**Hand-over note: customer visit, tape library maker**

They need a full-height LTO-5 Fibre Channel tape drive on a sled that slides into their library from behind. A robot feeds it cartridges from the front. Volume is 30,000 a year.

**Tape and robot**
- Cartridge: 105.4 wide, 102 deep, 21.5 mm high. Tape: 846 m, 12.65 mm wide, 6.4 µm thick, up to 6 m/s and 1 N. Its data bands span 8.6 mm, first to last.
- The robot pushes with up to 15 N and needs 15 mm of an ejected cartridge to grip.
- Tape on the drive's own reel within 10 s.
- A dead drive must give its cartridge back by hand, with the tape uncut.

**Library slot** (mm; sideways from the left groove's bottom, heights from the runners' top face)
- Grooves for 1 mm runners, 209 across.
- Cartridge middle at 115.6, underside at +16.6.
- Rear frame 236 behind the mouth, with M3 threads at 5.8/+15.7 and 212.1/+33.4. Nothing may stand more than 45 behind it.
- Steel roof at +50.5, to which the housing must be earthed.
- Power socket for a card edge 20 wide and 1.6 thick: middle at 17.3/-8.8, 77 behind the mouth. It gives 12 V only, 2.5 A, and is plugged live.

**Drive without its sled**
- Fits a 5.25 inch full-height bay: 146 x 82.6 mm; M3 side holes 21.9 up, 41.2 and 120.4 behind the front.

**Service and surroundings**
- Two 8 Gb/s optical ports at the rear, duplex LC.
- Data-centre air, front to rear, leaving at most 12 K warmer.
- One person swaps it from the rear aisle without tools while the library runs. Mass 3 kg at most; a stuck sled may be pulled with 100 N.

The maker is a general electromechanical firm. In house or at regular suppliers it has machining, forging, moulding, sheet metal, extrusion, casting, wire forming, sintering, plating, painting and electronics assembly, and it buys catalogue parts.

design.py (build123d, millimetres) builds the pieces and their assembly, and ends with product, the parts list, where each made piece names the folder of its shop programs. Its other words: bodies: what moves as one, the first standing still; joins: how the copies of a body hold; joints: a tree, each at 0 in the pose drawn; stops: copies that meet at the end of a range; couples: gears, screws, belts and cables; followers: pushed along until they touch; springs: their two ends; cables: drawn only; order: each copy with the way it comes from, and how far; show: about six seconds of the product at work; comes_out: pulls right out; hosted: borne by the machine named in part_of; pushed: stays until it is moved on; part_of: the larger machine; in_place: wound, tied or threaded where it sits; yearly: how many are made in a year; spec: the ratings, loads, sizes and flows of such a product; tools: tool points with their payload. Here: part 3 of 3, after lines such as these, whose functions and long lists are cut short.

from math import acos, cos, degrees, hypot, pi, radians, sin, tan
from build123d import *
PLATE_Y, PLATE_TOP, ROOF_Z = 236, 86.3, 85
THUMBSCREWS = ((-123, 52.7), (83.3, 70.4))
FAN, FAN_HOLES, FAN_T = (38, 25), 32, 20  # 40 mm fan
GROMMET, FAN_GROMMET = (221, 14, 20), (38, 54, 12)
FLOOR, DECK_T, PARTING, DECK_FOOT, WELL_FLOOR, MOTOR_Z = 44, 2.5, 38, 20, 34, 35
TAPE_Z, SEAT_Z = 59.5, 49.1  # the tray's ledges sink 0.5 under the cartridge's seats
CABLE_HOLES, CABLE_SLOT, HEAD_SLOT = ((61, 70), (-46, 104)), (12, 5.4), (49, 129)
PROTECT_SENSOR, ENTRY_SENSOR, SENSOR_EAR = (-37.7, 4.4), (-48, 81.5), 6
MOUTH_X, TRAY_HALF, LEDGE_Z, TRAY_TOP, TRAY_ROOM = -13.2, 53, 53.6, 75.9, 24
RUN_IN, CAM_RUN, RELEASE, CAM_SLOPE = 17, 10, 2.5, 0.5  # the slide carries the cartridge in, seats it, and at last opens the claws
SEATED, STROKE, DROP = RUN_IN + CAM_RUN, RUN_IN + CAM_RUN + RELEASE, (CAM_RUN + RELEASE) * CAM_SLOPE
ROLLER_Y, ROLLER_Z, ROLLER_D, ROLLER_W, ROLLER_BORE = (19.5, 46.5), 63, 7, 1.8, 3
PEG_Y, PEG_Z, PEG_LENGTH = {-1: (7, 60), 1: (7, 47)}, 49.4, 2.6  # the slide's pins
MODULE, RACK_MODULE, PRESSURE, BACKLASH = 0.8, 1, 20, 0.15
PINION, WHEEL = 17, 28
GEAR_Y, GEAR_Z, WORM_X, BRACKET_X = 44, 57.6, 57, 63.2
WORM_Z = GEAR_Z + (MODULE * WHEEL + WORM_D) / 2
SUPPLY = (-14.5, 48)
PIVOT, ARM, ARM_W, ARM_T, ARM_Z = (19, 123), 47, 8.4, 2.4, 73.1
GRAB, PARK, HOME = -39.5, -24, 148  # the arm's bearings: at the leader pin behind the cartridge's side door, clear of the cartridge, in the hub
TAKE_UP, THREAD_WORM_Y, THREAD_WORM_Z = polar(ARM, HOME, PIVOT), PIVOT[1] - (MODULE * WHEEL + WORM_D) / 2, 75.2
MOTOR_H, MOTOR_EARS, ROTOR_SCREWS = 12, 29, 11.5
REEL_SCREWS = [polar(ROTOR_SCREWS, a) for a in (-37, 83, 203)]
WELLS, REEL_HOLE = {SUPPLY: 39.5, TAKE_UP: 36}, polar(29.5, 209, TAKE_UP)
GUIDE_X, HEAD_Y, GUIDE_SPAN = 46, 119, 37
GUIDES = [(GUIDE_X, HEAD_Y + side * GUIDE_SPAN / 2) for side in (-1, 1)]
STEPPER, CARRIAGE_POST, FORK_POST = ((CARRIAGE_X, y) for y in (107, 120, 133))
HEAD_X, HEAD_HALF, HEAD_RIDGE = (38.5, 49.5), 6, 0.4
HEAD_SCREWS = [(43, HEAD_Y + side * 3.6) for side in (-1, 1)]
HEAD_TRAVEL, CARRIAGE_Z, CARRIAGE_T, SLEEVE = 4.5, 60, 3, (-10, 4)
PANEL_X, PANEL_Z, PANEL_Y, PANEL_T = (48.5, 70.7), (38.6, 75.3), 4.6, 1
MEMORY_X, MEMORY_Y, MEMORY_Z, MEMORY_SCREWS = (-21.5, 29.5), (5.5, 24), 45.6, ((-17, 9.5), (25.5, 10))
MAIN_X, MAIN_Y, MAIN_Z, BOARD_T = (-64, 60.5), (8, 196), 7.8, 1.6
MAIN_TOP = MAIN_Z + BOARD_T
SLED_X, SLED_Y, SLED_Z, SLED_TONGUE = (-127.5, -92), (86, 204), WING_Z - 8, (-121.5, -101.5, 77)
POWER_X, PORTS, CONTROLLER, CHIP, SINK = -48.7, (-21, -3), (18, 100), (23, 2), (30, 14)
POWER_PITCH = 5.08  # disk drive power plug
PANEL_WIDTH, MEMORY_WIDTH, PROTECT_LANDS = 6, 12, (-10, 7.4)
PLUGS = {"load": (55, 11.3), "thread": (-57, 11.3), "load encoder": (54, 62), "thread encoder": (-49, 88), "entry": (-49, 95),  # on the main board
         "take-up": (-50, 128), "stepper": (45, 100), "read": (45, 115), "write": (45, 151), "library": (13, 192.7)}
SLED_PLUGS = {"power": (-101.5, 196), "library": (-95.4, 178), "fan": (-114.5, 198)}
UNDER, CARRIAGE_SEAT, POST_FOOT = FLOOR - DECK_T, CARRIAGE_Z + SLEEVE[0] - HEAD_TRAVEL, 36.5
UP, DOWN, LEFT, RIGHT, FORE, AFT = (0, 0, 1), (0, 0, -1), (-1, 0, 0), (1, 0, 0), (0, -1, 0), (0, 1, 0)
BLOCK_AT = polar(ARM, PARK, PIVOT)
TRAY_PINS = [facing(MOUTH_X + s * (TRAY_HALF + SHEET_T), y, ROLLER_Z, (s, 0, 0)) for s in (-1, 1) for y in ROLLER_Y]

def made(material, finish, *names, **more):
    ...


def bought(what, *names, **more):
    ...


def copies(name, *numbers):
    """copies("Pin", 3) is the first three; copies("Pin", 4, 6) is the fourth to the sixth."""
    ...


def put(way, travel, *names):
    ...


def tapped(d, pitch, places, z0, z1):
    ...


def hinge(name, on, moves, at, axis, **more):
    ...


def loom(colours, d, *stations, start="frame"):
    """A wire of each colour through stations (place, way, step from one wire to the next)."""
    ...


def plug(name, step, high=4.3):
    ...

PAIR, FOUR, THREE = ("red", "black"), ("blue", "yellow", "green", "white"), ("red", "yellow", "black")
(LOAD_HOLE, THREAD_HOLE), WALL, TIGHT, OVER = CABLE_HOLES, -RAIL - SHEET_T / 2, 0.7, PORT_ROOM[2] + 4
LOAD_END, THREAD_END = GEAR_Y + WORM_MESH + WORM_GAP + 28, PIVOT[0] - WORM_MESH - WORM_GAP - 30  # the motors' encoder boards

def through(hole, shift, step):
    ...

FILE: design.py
CABLES = [
    *loom(PAIR, 1, ((WORM_X + 3, LOAD_END, WORM_Z - 6), DOWN, (1.1, 0, 0)), *through(LOAD_HOLE, (0, -2.5), RIGHT),
          ((60, 50, 21), FORE, RIGHT), ((60, 16, 21), FORE, RIGHT), plug("load", (2, 0, 0), 6)),
    *loom(FOUR, 0.6, ((WORM_X - 1, LOAD_END, WORM_Z - 6), DOWN, (TIGHT, 0, 0)), *through(LOAD_HOLE, (0, 2), (TIGHT, 0, 0)), plug("load encoder", RIGHT)),
    *loom(PAIR, 1, ((THREAD_END, THREAD_WORM_Y - 3, THREAD_WORM_Z), LEFT, (0, 1.1, 0)), ((-42, 103.5, 73), LEFT, AFT), *through(THREAD_HOLE, (-3.5, 0), AFT),
          ((-54, 80, 22), FORE, RIGHT), ((-52, 22, 22), FORE, RIGHT), plug("thread", (2, 0, 0), 6)),
    *loom(FOUR, 0.6, ((THREAD_END, THREAD_WORM_Y + 1, THREAD_WORM_Z), LEFT, (0, TIGHT, 0)), ((-40, 104, 71), LEFT, (0, TIGHT, 0)),
          *through(THREAD_HOLE, (-1, 0), (0, TIGHT, 0)), plug("thread encoder", RIGHT)),
    *loom(THREE, 0.6, ((*ENTRY_SENSOR, FLOOR + 2.5), RIGHT, (0, 0, TIGHT)), ((-45.3, 96, FLOOR + 2), AFT, (0, 0, TIGHT)),
          *through(THREAD_HOLE, (2, 0), (0, TIGHT, 0)), plug("entry", RIGHT)),
    *loom(THREE, 0.6, ((PROTECT_SENSOR[0] + 2.5, PROTECT_SENSOR[1], FLOOR + 2), RIGHT, (0, TIGHT, 0)), ((-16, 3.8, FLOOR + 3), RIGHT, (0, TIGHT, 0)),
          ((*PROTECT_LANDS, MEMORY_Z + PANEL_T + 0.3), AFT, (-1.5, 0, 0))),
    *loom(("red", "blue", "yellow", "white"), 0.7, ((STEPPER[0] + 7.5, STEPPER[1], 33), RIGHT, AFT), plug("stepper", (0, 1.5, 0), 6)),
    *loom(PAIR + FOUR + ("orange", "grey"), 0.55, ((TAKE_UP[0] - 31, TAKE_UP[1] - 4, MOTOR_Z + 1.3), FORE, (0.6, 0, 0)),
          ((*REEL_HOLE, WELL_FLOOR), DOWN, (0.3, -0.52, 0)), plug("take-up", RIGHT)),
    *[wire for name, side in (("read", -1), ("write", 1)) for wire in loom(
        ("orange",) * 8, 0.6, ((44, HEAD_Y + HEAD_HALF, CARRIAGE_Z - 3 + side), AFT, RIGHT), *through((44, HEAD_SLOT[1]), (0, side / 2), RIGHT),
        ((PLUGS[name][0], PLUGS[name][1] + side * 6, 20), DOWN, (2, 0, 0)),
        ((PLUGS[name][0], PLUGS[name][1] + side * 4, MAIN_TOP + 1), (0, -side, 0), (2.5, 0, 0)), start="carriage")],
    *loom(("yellow", "black", "black", "red"), 1.5, ((*SLED_PLUGS["power"], 17), DOWN, (3.96, 0, 0)), ((WALL, GROMMET[0] - 1, GROMMET[1]), RIGHT, (0, 0, 1.55)),
          *[((POWER_X, MAIN_Y[1] + y, MAIN_TOP + 4.1), FORE, (POWER_PITCH, 0, 0)) for y in (14, -1.5)]),
    *loom(("grey",), 2.4, ((SLED_X[1] - 0.5, SLED_PLUGS["library"][1], 26), RIGHT, UP), ((-85, 208, 21), AFT, UP), ((WALL, GROMMET[0] + 1.8, GROMMET[1] + 1.5), RIGHT, UP),
          ((-48, 220, 36), UP, AFT), *[((x, 218, OVER), RIGHT, UP) for x in (-34, 8)], ((16, 214, 30), DOWN, UP), ((PLUGS["library"][0], MAIN_Y[1], MAIN_TOP + 1.5), FORE, UP)),
    *loom(THREE, 1, ((*SLED_PLUGS["fan"], 21), DOWN, (2, 0, 0)), ((WALL, GROMMET[0] + 1.8, GROMMET[1] - 1.6), RIGHT, UP), ((-48, 226, 36), UP, AFT),
          *[((x, 226, OVER), RIGHT, AFT) for x in (-34, 8)], ((FAN_GROMMET[0], PLATE_Y, FAN_GROMMET[1]), AFT, RIGHT), ((FAN[0], PLATE_Y + 12, FAN[1] + 20), DOWN, RIGHT)),
]
PER_DEGREE = pi * RACK_MODULE * PINION / 360  # the cam slide's travel for a degree of the load gear
LOADED, RELEASED = (travel / PER_DEGREE * WHEEL for travel in (SEATED, STROKE))  # degrees of the two motors
GRABBED, THREADED = ((a - PARK) * WHEEL for a in (GRAB, HOME))
STEPS = HEAD_TRAVEL / 0.5 * 360
REEL_MOTOR = "flat brushless reel motor 48 mm 12 V 10 W 3000 rpm 70 mN m with driver, encoder with index, and hexagon socket in its shaft"
GEAR_MOTOR = "N20 gear motor 12 V 2 W 300 rpm with encoder and suppression capacitor"  # its bridge limits it to 0.19 A: 40 N mm at a stall, 50 N at the rack

product = {
    "name": "LTO-5 Fibre Channel tape drive on a library sled",
    "yearly": 30000,
    "part_of": "tape library",
    "pieces": {
        **made("galvanised steel DX51D", "zinc steel", "Wing rail", "Lip rail", "Rear plate", "Duct", "Port shroud", "Brace", "Top cover", "Bottom cover",
               "Left shell", "Right shell", "Front plate", "Gear bracket", "Bridge"),
        **made("stainless steel 430", "stainless steel", "Tray", "Cam slide"),
        **made("stainless spring steel 301", "stainless steel", "Tray spring", flexible=True),
        **made("phosphor bronze", "nickel", "Ground finger", flexible=True),
        **made("aluminium A380", "aluminium", "Deck"),
        **made("aluminium 6061-T6", "dark grey aluminium", "Guide roller"),
        **made("zinc", "zinc", "Carriage"),
        **made("aluminium 6063-T6", "aluminium", "Heat sink"),
        **made("stainless steel 304", "stainless steel", "Handle", "Post", "Roller post", "Block pin", "Carriage spring"),
        **made("stainless steel 304", "stainless steel", "Tray pin", "Slide pin", "Arm stud", set=True),
        **made("brass C360", "nickel", "Tray roller"),
        **made("brass C360", "brass", "Worm"),
        **made("acetal (POM)", "#e6dcc4 plastic", "Left guide", "Right guide", "Load gear"),
        **made("acetal (POM)", "black plastic", "Threading gear", "Leader block"),
        **made("PA6-GF30", "black plastic", "Rack"),
        **made("PC", "black plastic", "Chuck", "Take-up hub", "Take-up flange"),
        **made("PC-ABS", "grey plastic", "Panel holder"),
        **made("FR4", "green plastic", "Main board", "Sled board", "Panel board", "Memory board"),
        **bought("ISO7380 M2.5x6", "Reel motor screw", "Bridge screw", "Bracket screw", "Memory board screw", "Main board screw",
                 "Case screw", "Front screw", finish="zinc steel"),
        **bought("ISO7380 M2.5x6 with nylon locking patch", "Holder screw", "Rack screw", finish="zinc steel"),
        **bought("ISO7380 M2.5x8 with nylon locking patch", "Ear screw", finish="zinc steel"),
        **bought("ISO7089 M2.5", "Ear washer", finish="zinc steel"),
        **bought("ISO7380 M3x6 with nylon locking patch", "Gear screw", finish="zinc steel"),
        **bought("ISO7380 M3x6", "Rail screw", "Brace screw", "Sled board screw", finish="zinc steel"),
        **bought("ISO7380 M4x8", "Handle screw", finish="zinc steel"),
        **bought("ISO7045 M1.6x3 with nylon locking patch", "Gear motor screw", finish="zinc steel"),
        **bought("ISO7045 M2x5 with nylon locking patch", "Reel screw", "Stepper screw", "Sensor screw", finish="zinc steel"),
        **bought("ISO7045 M2x8 with nylon locking patch", "Head screw", finish="zinc steel"),
        **bought("ISO7045 M3x25", "Fan screw", finish="zinc steel"),
        **bought("ISO4026 M2x2.5 with nylon locking patch", "Worm set screw"),
        **bought("TAPPING 2.2x6.5", "Panel screw", finish="zinc steel"),
        **bought("bullet-nose dowel pin 3 m6 x 10", "Datum pin", finish="steel", material="stainless steel", grams=0.5),
        **bought("DIN6799 3.2", "Roller clip"),
        **bought("wave spring 4.1 x 5.2, free length 2, 3 N at 1.2", "Roller spring", finish="steel", material="stainless spring steel", grams=0.05),
        **bought("RIVET 3x2", "Sled rivet", "Side rivet", "Shroud rivet"),
        **bought("RIVET 3x2.5", "Brace rivet"),
        **bought("CLINCH M3", "Fan nut"),
        **bought("STANDOFF M2.5x4", "Rack stud"),
        **bought("STANDOFF M3x8", "Standoff"),
        **bought("STANDOFF M3x10", "Bridge stud"),
        **bought("STANDOFF M3x16", "Gear stud"),
        **bought("flanged ball bearing MF74ZZ 4 x 7 x 2.5", "Bearing inner ring", "Bearing outer ring", finish="steel", material="bearing steel", grams=0.2),
        **bought(REEL_MOTOR, "Reel motor", finish="zinc steel", material="steel", grams=20),
        **bought(REEL_MOTOR, "Reel rotor", finish="blackened steel", material="steel", grams=60,
                 threads=tapped(2, 0.4, REEL_SCREWS, MOTOR_H, MOTOR_H - 4)),
        **bought(GEAR_MOTOR, "Gear motor", finish="zinc steel", material="steel", grams=10,
                 threads=tapped(1.6, 0.35, [(-4.5, 0), (4.5, 0)], 0, -3)),
        **bought(GEAR_MOTOR, "Gear motor shaft", finish="steel", material="steel", grams=1),
        **bought("stepper motor 15 mm 12 V 1 W with M3 lead screw", "Stepper", finish="zinc steel", material="steel", grams=9),
        **bought("stepper motor 15 mm 12 V 1 W with M3 lead screw", "Lead screw", finish="steel", material="stainless steel", grams=2,
                 threads=[{"male": True, "d": 3, "pitch": 0.5, "from": [0, 0, 28], "to": [0, 0, 5]}]),
        **bought("LTO-5 thin-film head on voice-coil actuator 1 W, with preamplifiers on two 40-core flexes", "Head", finish="dark grey plastic", material="ceramic", grams=8,
                 threads=tapped(2, 0.4, HEAD_SCREWS, -HEAD_RIDGE, -6.5)),
        **bought("reflective photosensor 3.3 V, range 6 mm, with lead", "Write-protect sensor", "Entry sensor", finish="white plastic", material="PBT", grams=0.3),
        **bought("ring magnet 18 x 8.2 x 2.5", "Chuck magnet", finish="nickel", material="neodymium", grams=4),
        **bought("formatter and Fibre Channel controller chip BGA 23 x 23 3 W", "Controller", finish="black plastic", material="epoxy", grams=3),
        **bought("right-angle disk drive power header, 4 pins at 5.08", "Power header", finish="black plastic", material="PA6 V0", grams=2),
        **bought("SFP cage with connector", "SFP cage", finish="nickel", material="nickel silver", grams=5),
        **bought("SFP+ module 8 Gb/s Fibre Channel 850 nm 0.8 W", "SFP module", finish="nickel", material="zinc", grams=18),
        **bought("flip-lock socket for flat cable, 10 ways", "Panel socket", finish="#d9c9a0 plastic", material="PA6 V0", grams=0.2),
        **bought("flip-lock socket for flat cable, 12 ways", "Memory socket", finish="#d9c9a0 plastic", material="PA6 V0", grams=0.3),
        **bought("flat flexible cable, 10 cores", "Panel ribbon", finish="light grey plastic", material="copper in PET", grams=0.3, flexible=True),
        **bought("flat flexible cable, 12 cores", "Memory ribbon", finish="light grey plastic", material="copper in PET", grams=0.3, flexible=True),
        **bought("polyimide flex lead, 6 cores", "Motor flex", finish="#b8601c plastic", material="copper in polyimide", grams=0.1, flexible=True),
        **bought("fan 40 x 20 12 V 1.8 W 10 CFM 90 Pa with tachometer", "Fan", "Fan rotor", finish="black plastic", material="PBT", grams=14),
        **bought("wire finger guard for fan 40", "Fan guard", finish="chrome", material="steel", grams=4),
        **bought("captive panel screw M3", "Thumbscrew ferrule", finish="zinc steel", material="steel", grams=2),
        **bought("captive panel screw M3", "Thumbscrew", finish="zinc steel", material="steel", grams=5),
        **bought("disk drive power plug, 4 sockets at 5.08", "Power plug", finish="white plastic", material="PA6 V0", grams=3),
        **bought("split rubber grommet, oval 12 x 5.4", "Deck grommet", finish="black rubber", material="rubber", grams=0.2),
        **bought("split rubber grommet 20 x 9", "Rail grommet", finish="black rubber", material="rubber", grams=1.5),
        **bought("split rubber grommet 12 x 4", "Fan grommet", finish="black rubber", material="rubber", grams=0.6),
    },
    "bodies": {
        "frame": ["Deck-1"],
        "load worm": ["Gear motor shaft-1", "Worm-1", "Worm set screw-1"],
        "load gear": ["Load gear-1"],
        "cam slide": ["Cam slide-1", "Rack-1", *copies("Slide pin", 4), *copies("Rack stud", 2), *copies("Rack screw", 2)],
        "tray": ["Tray-1", *copies("Tray pin", 4), *copies("Tray spring", 2)],
        **{f"tray roller {k}": [f"Tray roller-{k}"] for k in range(1, 5)},
        "thread worm": ["Gear motor shaft-2", "Worm-2", "Worm set screw-2"],
        "arm": ["Threading gear-1", "Block pin-1"],
        "leader block": ["Leader block-1"],
        "chuck": ["Reel rotor-1", "Chuck-1", "Chuck magnet-1", *copies("Reel screw", 3)],
        "take-up reel": ["Reel rotor-2", "Take-up hub-1", "Take-up flange-1", *copies("Reel screw", 4, 6)],
        **{f"guide roller {k}": [f"Guide roller-{k}", *copies("Bearing outer ring", 2 * k - 1, 2 * k)] for k in (1, 2)},
        "lead screw": ["Lead screw-1"],
        "carriage": ["Carriage-1", "Head-1", *copies("Head screw", 2)],
        "fan rotor": ["Fan rotor-1"],
        **{f"module {k}": [f"SFP module-{k}"] for k in (1, 2)},
        **{f"thumbscrew {k}": [f"Thumbscrew-{k}"] for k in (1, 2)},
    },
    "joins": [
        *[[c, "Deck-1", "press"] for c in copies("Post", 2) + copies("Roller post", 2) + copies("Datum pin", 2)],
        *[[f"Bearing outer ring-{k}", f"Guide roller-{(k + 1) // 2}", "press"] for k in range(1, 5)],
        *[[f"Roller clip-{k}", f"Roller post-{k}", "snap"] for k in (1, 2)],
        ["Block pin-1", "Threading gear-1", "press"], ["Gear stud-1", "Gear bracket-1", "press"], ["Arm stud-1", "Bridge-1", "stake"],
        *[[c, "Cam slide-1", "stake"] for c in copies("Slide pin", 4)],
        *[[c, "Cam slide-1", "press"] for c in copies("Rack stud", 2)],
        *[[c, "Bridge-1", "press"] for c in copies("Bridge stud", 2)],
        *[[c, "Wing rail-1", "press"] for c in copies("Standoff", 3)],
        *[[c, "Rear plate-1", "press"] for c in copies("Fan nut", 4) + copies("Thumbscrew ferrule", 2)],
        *[[c, "Tray-1", "stake"] for c in copies("Tray pin", 4)],
        *[[c, "Tray-1", "weld"] for c in copies("Tray spring", 2)],
        ["Power plug-1", "Power header-1", "press"],  # four sprung sockets hold it, and it pulls off by hand
        ["Take-up flange-1", "Take-up hub-1", "weld"], ["Chuck magnet-1", "Chuck-1", "glue"], ["Heat sink-1", "Controller-1", "glue"],
        *[[c, "Main board-1", "solder"] for c in ["Controller-1", "Power header-1", "Panel socket-1", "Memory socket-1", *copies("SFP cage", 2)]],
        ["Panel ribbon-1", "Panel board-1", "solder"], ["Memory ribbon-1", "Memory board-1", "solder"],
        ["Panel ribbon-1", "Panel socket-1", "press"], ["Memory ribbon-1", "Memory socket-1", "press"],  # gripped by sprung contacts
        ["Motor flex-1", "Memory board-1", "solder"], ["Motor flex-1", "Reel motor-1", "solder"],
        *[[c, s, "snap"] for c in ("Top cover-1", "Bottom cover-1") for s in ("Left shell-1", "Right shell-1")],
        *[[c, "Duct-1", "snap"] for c in copies("Ground finger", 2)],
    ],
    "joints": [
        hinge("load motor", "frame", "load worm", (WORM_X, GEAR_Y, WORM_Z), FORE, range=[0, RELEASED]),
        hinge("load gear", "frame", "load gear", (WORM_X, GEAR_Y, GEAR_Z), LEFT, holds_by=["Load gear-1", "Worm-1"]),
        {"name": "load", "type": "slide", "on": "frame", "moves": "cam slide", "at": (MOUTH_X, ROLLER_Y[0], PEG_Z), "axis": AFT, "range": [0, STROKE]},
        {"name": "drop", "type": "slide", "on": "cam slide", "moves": "tray", "at": (MOUTH_X, ROLLER_Y[0], ROLLER_Z),
         "axis": Vector(0, -1, -CAM_SLOPE).normalized(), "range": [0, hypot(STROKE - RUN_IN, DROP)]},
        *[hinge(f"tray roller {k}", "tray", f"tray roller {k}", at.position, RIGHT) for k, at in enumerate(TRAY_PINS, 1)],
        # While the arm swings, the head stands at mid height, and the take-up motor holds the reel's slot on the track by its encoder's index
        hinge("thread motor", "frame", "thread worm", (PIVOT[0], THREAD_WORM_Y, THREAD_WORM_Z), LEFT, range=[GRABBED, THREADED], after={"load motor": LOADED}),
        hinge("thread", "frame", "arm", (*PIVOT, ARM_Z), UP, range=[GRAB - PARK, HOME - PARK], holds_by=["Threading gear-1", "Worm-2"]),
        hinge("leader block", "arm", "leader block", (*BLOCK_AT, ARM_Z), UP),
        hinge("supply", "frame", "chuck", (*SUPPLY, MOTOR_Z), UP),
        hinge("take-up", "frame", "take-up reel", (*TAKE_UP, MOTOR_Z), UP),
        *[hinge(f"guide roller {k}", "frame", f"guide roller {k}", (*at, TAPE_Z), UP) for k, at in enumerate(GUIDES, 1)],
        hinge("stepper", "frame", "lead screw", (*STEPPER, UNDER), DOWN, range=[-STEPS, STEPS]),
        {"name": "head", "type": "slide", "on": "frame", "moves": "carriage", "at": (*CARRIAGE_POST, CARRIAGE_Z), "axis": UP, "range": [-HEAD_TRAVEL, HEAD_TRAVEL]},
        *[{"name": f"module {k}", "type": "slide", "on": "frame", "moves": f"module {k}", "at": (x, MAIN_Y[1], MAIN_TOP), "axis": AFT,
           "range": [0, 90], "comes_out": True} for k, x in enumerate(PORTS, 1)],
        hinge("fan", "frame", "fan rotor", (FAN[0], PLATE_Y + FAN_T, FAN[1]), AFT),
        *[{"name": f"thumbscrew {k}", "type": "screw", "on": "frame", "moves": f"thumbscrew {k}", "at": (x, PLATE_Y, z), "axis": FORE,
           "pitch": 0.5, "range": [0, 2880], "hosted": True} for k, (x, z) in enumerate(THUMBSCREWS, 1)],
    ],
    "couples": [
        {"follows": "load gear", "drive": "load motor", "ratio": 1 / WHEEL, "between": ["Load gear-1", "Worm-1"]},
        {"follows": "load", "drive": "load gear", "ratio": PER_DEGREE, "between": ["Rack-1", "Load gear-1"]},
        {"follows": "thread", "drive": "thread motor", "ratio": 1 / WHEEL, "between": ["Threading gear-1", "Worm-2"]},
        {"follows": "head", "drive": "stepper", "ratio": 0.5 / 360, "between": ["Carriage-1", "Lead screw-1"]},
    ],
    "followers": [{"joint": "drop", "between": ["Tray roller-2", "Left guide-1"], "toward": 1},
                  {"joint": "leader block", "between": ["Leader block-1", "Deck-1", "Take-up hub-1"], "pushed": True}],
    "stops": [
        *[{"joint": "load", "at": at, "between": ["Slide pin-4", "Right guide-1"]} for at in (0, STROKE)],
        {"joint": "thread", "at": GRAB - PARK, "between": ["Threading gear-1", "Bridge stud-1"]},
        {"joint": "thread", "at": HOME - PARK, "between": ["Threading gear-1", "Bridge stud-2"]},
        {"joint": "head", "at": -HEAD_TRAVEL, "between": ["Carriage-1", "Deck-1"]},
        {"joint": "head", "at": HEAD_TRAVEL, "between": ["Carriage-1", "Post-1"]},
        *[{"joint": f"thumbscrew {k}", "at": 2880, "between": [f"Thumbscrew-{k}", f"Thumbscrew ferrule-{k}"]} for k in (1, 2)],
    ],
    "springs": [{"copy": "Carriage spring-1", "from": ["frame", (*CARRIAGE_POST, FLOOR)], "to": ["carriage", (*CARRIAGE_POST, CARRIAGE_Z)]}],
    "cables": CABLES,
    "spec": {
        "volts": 12, "watts": 28, "grams": 2400,
        "mates": [["Deck-1", "5.25 inch drive bay"], ["Tray-1", "LTO cartridge"], ["Sled board-1", "library edge socket"], ["Power header-1", "disk drive power plug"],
                  ["SFP cage-1", "SFP cage"], ["SFP module-1", "LC adapter"], ["Fan-1", "fan 40"], ["Rear plate-1", "fan 40 seat"]],
        "swap": {"pull": AFT, "grip": "Handle-1", "release": "thumbscrew 1", "tools": False, "undo": copies("Thumbscrew", 2)},  # both thumbscrews release it
        "air": {"in": FORE, "watts": 28, "rise": 12},
        "work": [{"drive": "load motor", "by": "motor", "out": "load", "travel": STROKE, "newtons": 20, "rated": 40},
                 {"drive": "thread motor", "by": "motor", "out": "thread", "travel": HOME - GRAB, "newtons": 190, "rated": 40},
                 {"drive": "stepper", "by": "motor", "out": "head", "travel": 2 * HEAD_TRAVEL, "newtons": 2, "rated": 4}],
        "loads": [{"on": "Tray-1", "newtons": 15, "way": AFT}, {"on": "Handle-1", "newtons": 100, "way": AFT}],
    },
    "order": [
        {"put": ["Deck-1"]},
        put(UP, 15, *copies("Datum pin", 2), *copies("Roller post", 2), *copies("Deck grommet", 3)),
        put(DOWN, 45, "Stepper-1", "Lead screw-1"),
        put(DOWN, 15, *copies("Stepper screw", 2)),
        *[put(UP, 50, f"Reel motor-{k}", f"Reel rotor-{k}") for k in (1, 2)],
        put(UP, 20, *copies("Reel motor screw", 6)),
        put(UP, 20, "Chuck-1", "Take-up hub-1"),
        put(UP, 25, "Chuck magnet-1", *copies("Reel screw", 6)),
        put(UP, 20, "Take-up flange-1"),
        put(UP, 20, "Carriage spring-1"),
        {"group": "carriage", "steps": [{"put": ["Carriage-1"]}, put(DOWN, 25, "Head-1"), put(UP, 10, *copies("Head screw", 2))]},
        put(UP, 30, "@carriage"),
        put(UP, 40, *copies("Post", 2)),
        *[step for k in (1, 2) for step in (
            {"group": f"roller {k}", "steps": [{"put": [f"Guide roller-{k}"]}] + [
                put(way, 8, f"Bearing inner ring-{n}", f"Bearing outer ring-{n}") for way, n in ((DOWN, 2 * k - 1), (UP, 2 * k))]},
            put(UP, 25, f"@roller {k}"), put(UP, 5, f"Roller spring-{k}"), put(LEFT, 6, f"Roller clip-{k}"))],
        put(UP, 15, "Write-protect sensor-1", "Entry sensor-1"),
        put(UP, 15, *copies("Sensor screw", 2)),
        put(UP, 15, "Memory board-1"),
        put(UP, 15, *copies("Memory board screw", 2)),
        put(UP, 20, "Motor flex-1"),
        put(UP, 30, "Left guide-1"),
        *[put(UP, 15, *copies(name, 2)) for name in ("Ear washer", "Ear screw")],
        {"group": "loader", "steps": [
            {"put": ["Tray-1"]}, put(DOWN, 10, *copies("Tray spring", 2)),
            {"group": "slide", "steps": [{"put": ["Cam slide-1"]}, put(LEFT, 10, *copies("Rack stud", 2), *copies("Slide pin", 2)), put(RIGHT, 10, *copies("Slide pin", 3, 4))]},
            {"put": ["@slide"], "path": [(0, 4, 0), (0, 0, 40)]},
            *[put(way, 10, *copies(name, n, n + 1)) for way, n in ((LEFT, 1), (RIGHT, 3)) for name in ("Tray roller", "Tray pin")],
            put(RIGHT, 20, "Right guide-1")]},
        {"put": ["@loader"], "path": [(2.4, 0, 0), (0, 0, 45)]},
        *[put(UP, 15, *copies(name, 3, 4)) for name in ("Ear washer", "Ear screw")],
        put(RIGHT, 15, "Rack-1"),
        put(RIGHT, 15, *copies("Rack screw", 2)),
        {"group": "load drive", "steps": [
            {"put": ["Gear bracket-1"]}, put(RIGHT, 20, "Gear stud-1"), put(AFT, 15, "Gear motor-1", "Gear motor shaft-1"),
            put(FORE, 10, *copies("Gear motor screw", 2)), put(FORE, 15, "Worm-1"), put(UP, 10, "Worm set screw-1"),
            put(LEFT, 20, "Load gear-1"), put(LEFT, 10, "Gear screw-1")]},
        put(RIGHT, 30, "@load drive"),
        put(UP, 15, *copies("Bracket screw", 2)),
        {"group": "threader", "steps": [
            {"put": ["Bridge-1"]}, put(UP, 12, *copies("Bridge stud", 2)), {"put": ["Gear motor-2", "Gear motor shaft-2"], "path": [(-7, 0, 0), (0, 0, 15)]},
            put(RIGHT, 8, *copies("Gear motor screw", 3, 4)), {"put": ["Worm-2"], "path": [(8, 0, 0), (0, 0, -15)]}, put(FORE, 10, "Worm set screw-2"),
            {"group": "arm", "steps": [{"put": ["Threading gear-1"]}, put(DOWN, 10, "Leader block-1"), put(DOWN, 30, "Block pin-1")]},
            put(DOWN, 15, "@arm"), put(DOWN, 15, "Arm stud-1")]},

        put(UP, 40, "@threader"),
        put(UP, 15, *copies("Bridge screw", 3)),
        {"put": ["Panel holder-1"], "path": [(0, 0, 3), (0, -35, 0)]},
        put(UP, 35, *copies("Holder screw", 2)),
        put(FORE, 15, "Panel board-1"),
        put(FORE, 15, "Panel screw-1"),
        {"group": "main board", "steps": [
            {"put": ["Main board-1"]}, put(UP, 15, "Controller-1", "Power header-1", "Panel socket-1", *copies("SFP cage", 2)),
            put(DOWN, 10, "Memory socket-1"), put(UP, 15, "Heat sink-1")]},
        put(DOWN, 30, "@main board"),
        put(DOWN, 15, *copies("Main board screw", 6)),
        {"put": ["Panel ribbon-1", "Memory ribbon-1"], "in_place": "threaded"},  # their upper ends are soldered before those boards go in
        put(LEFT, 150, "Left shell-1"),
        put(RIGHT, 20, "Right shell-1"),
        put(LEFT, 10, *copies("Case screw", 2)), put(RIGHT, 10, *copies("Case screw", 3, 4)), put(AFT, 10, "Case screw-5"),
        put(FORE, 15, "Front plate-1"),
        put(FORE, 10, *copies("Front screw", 3)),
        put(UP, 25, "Top cover-1"),
        put(DOWN, 25, "Bottom cover-1"),
        put(AFT, 25, "Power plug-1"),
        {"group": "sled", "steps": [
            {"put": ["Rear plate-1"]}, put(FORE, 5, *copies("Fan nut", 4), "Fan grommet-1"),
            *[put(AFT, 15, f"Thumbscrew ferrule-{k}", f"Thumbscrew-{k}") for k in (1, 2)],
            put(AFT, 10, "Handle-1"), put(FORE, 12, *copies("Handle screw", 2)), put(FORE, 45, "Port shroud-1"), put(AFT, 10, *copies("Shroud rivet", 4)),
            {"group": "wing", "steps": [{"put": ["Wing rail-1"]}, put(UP, 10, *copies("Standoff", 3)), put(LEFT, 10, "Rail grommet-1"),
                                        put(UP, 10, "Brace-1"), put(UP, 10, *copies("Brace rivet", 2))]},
            put(FORE, 45, "@wing"), put(FORE, 45, "Lip rail-1"), put(FORE, 45, "Duct-1"), put(AFT, 10, *copies("Sled rivet", 8)),
            put(LEFT, 10, "Side rivet-1"), put(RIGHT, 10, "Side rivet-2"), put(AFT, 10, *copies("Brace screw", 2)), put(UP, 10, *copies("Ground finger", 2)),
            put(AFT, 10, "Fan-1", "Fan rotor-1"), put(AFT, 10, "Fan guard-1"), put(AFT, 30, *copies("Fan screw", 4))]},
        {"put": ["@sled"], "path": [(0, 0, 7), (0, 240, 0)]},
        put(LEFT, 10, *copies("Rail screw", 2)), put(RIGHT, 10, *copies("Rail screw", 3, 4)),
        put(DOWN, 30, "Sled board-1"),
        put(DOWN, 10, *copies("Sled board screw", 3)),
        put(AFT, 95, *copies("SFP module", 2)),
    ],
    "show": [
        {"light": True, "seconds": 0.4},
        {"move": {"load motor": LOADED}, "seconds": 1.6},
        {"move": {"thread motor": GRABBED}, "seconds": 0.5},
        {"move": {"thread motor": THREADED, "supply": -200}, "seconds": 1.8},
        {"move": {"supply": -700, "take-up": 1080, "stepper": STEPS * 0.8, "fan": 2880, "guide roller 1": 4750, "guide roller 2": 4750}, "seconds": 2, "steady": True},
    ],
}
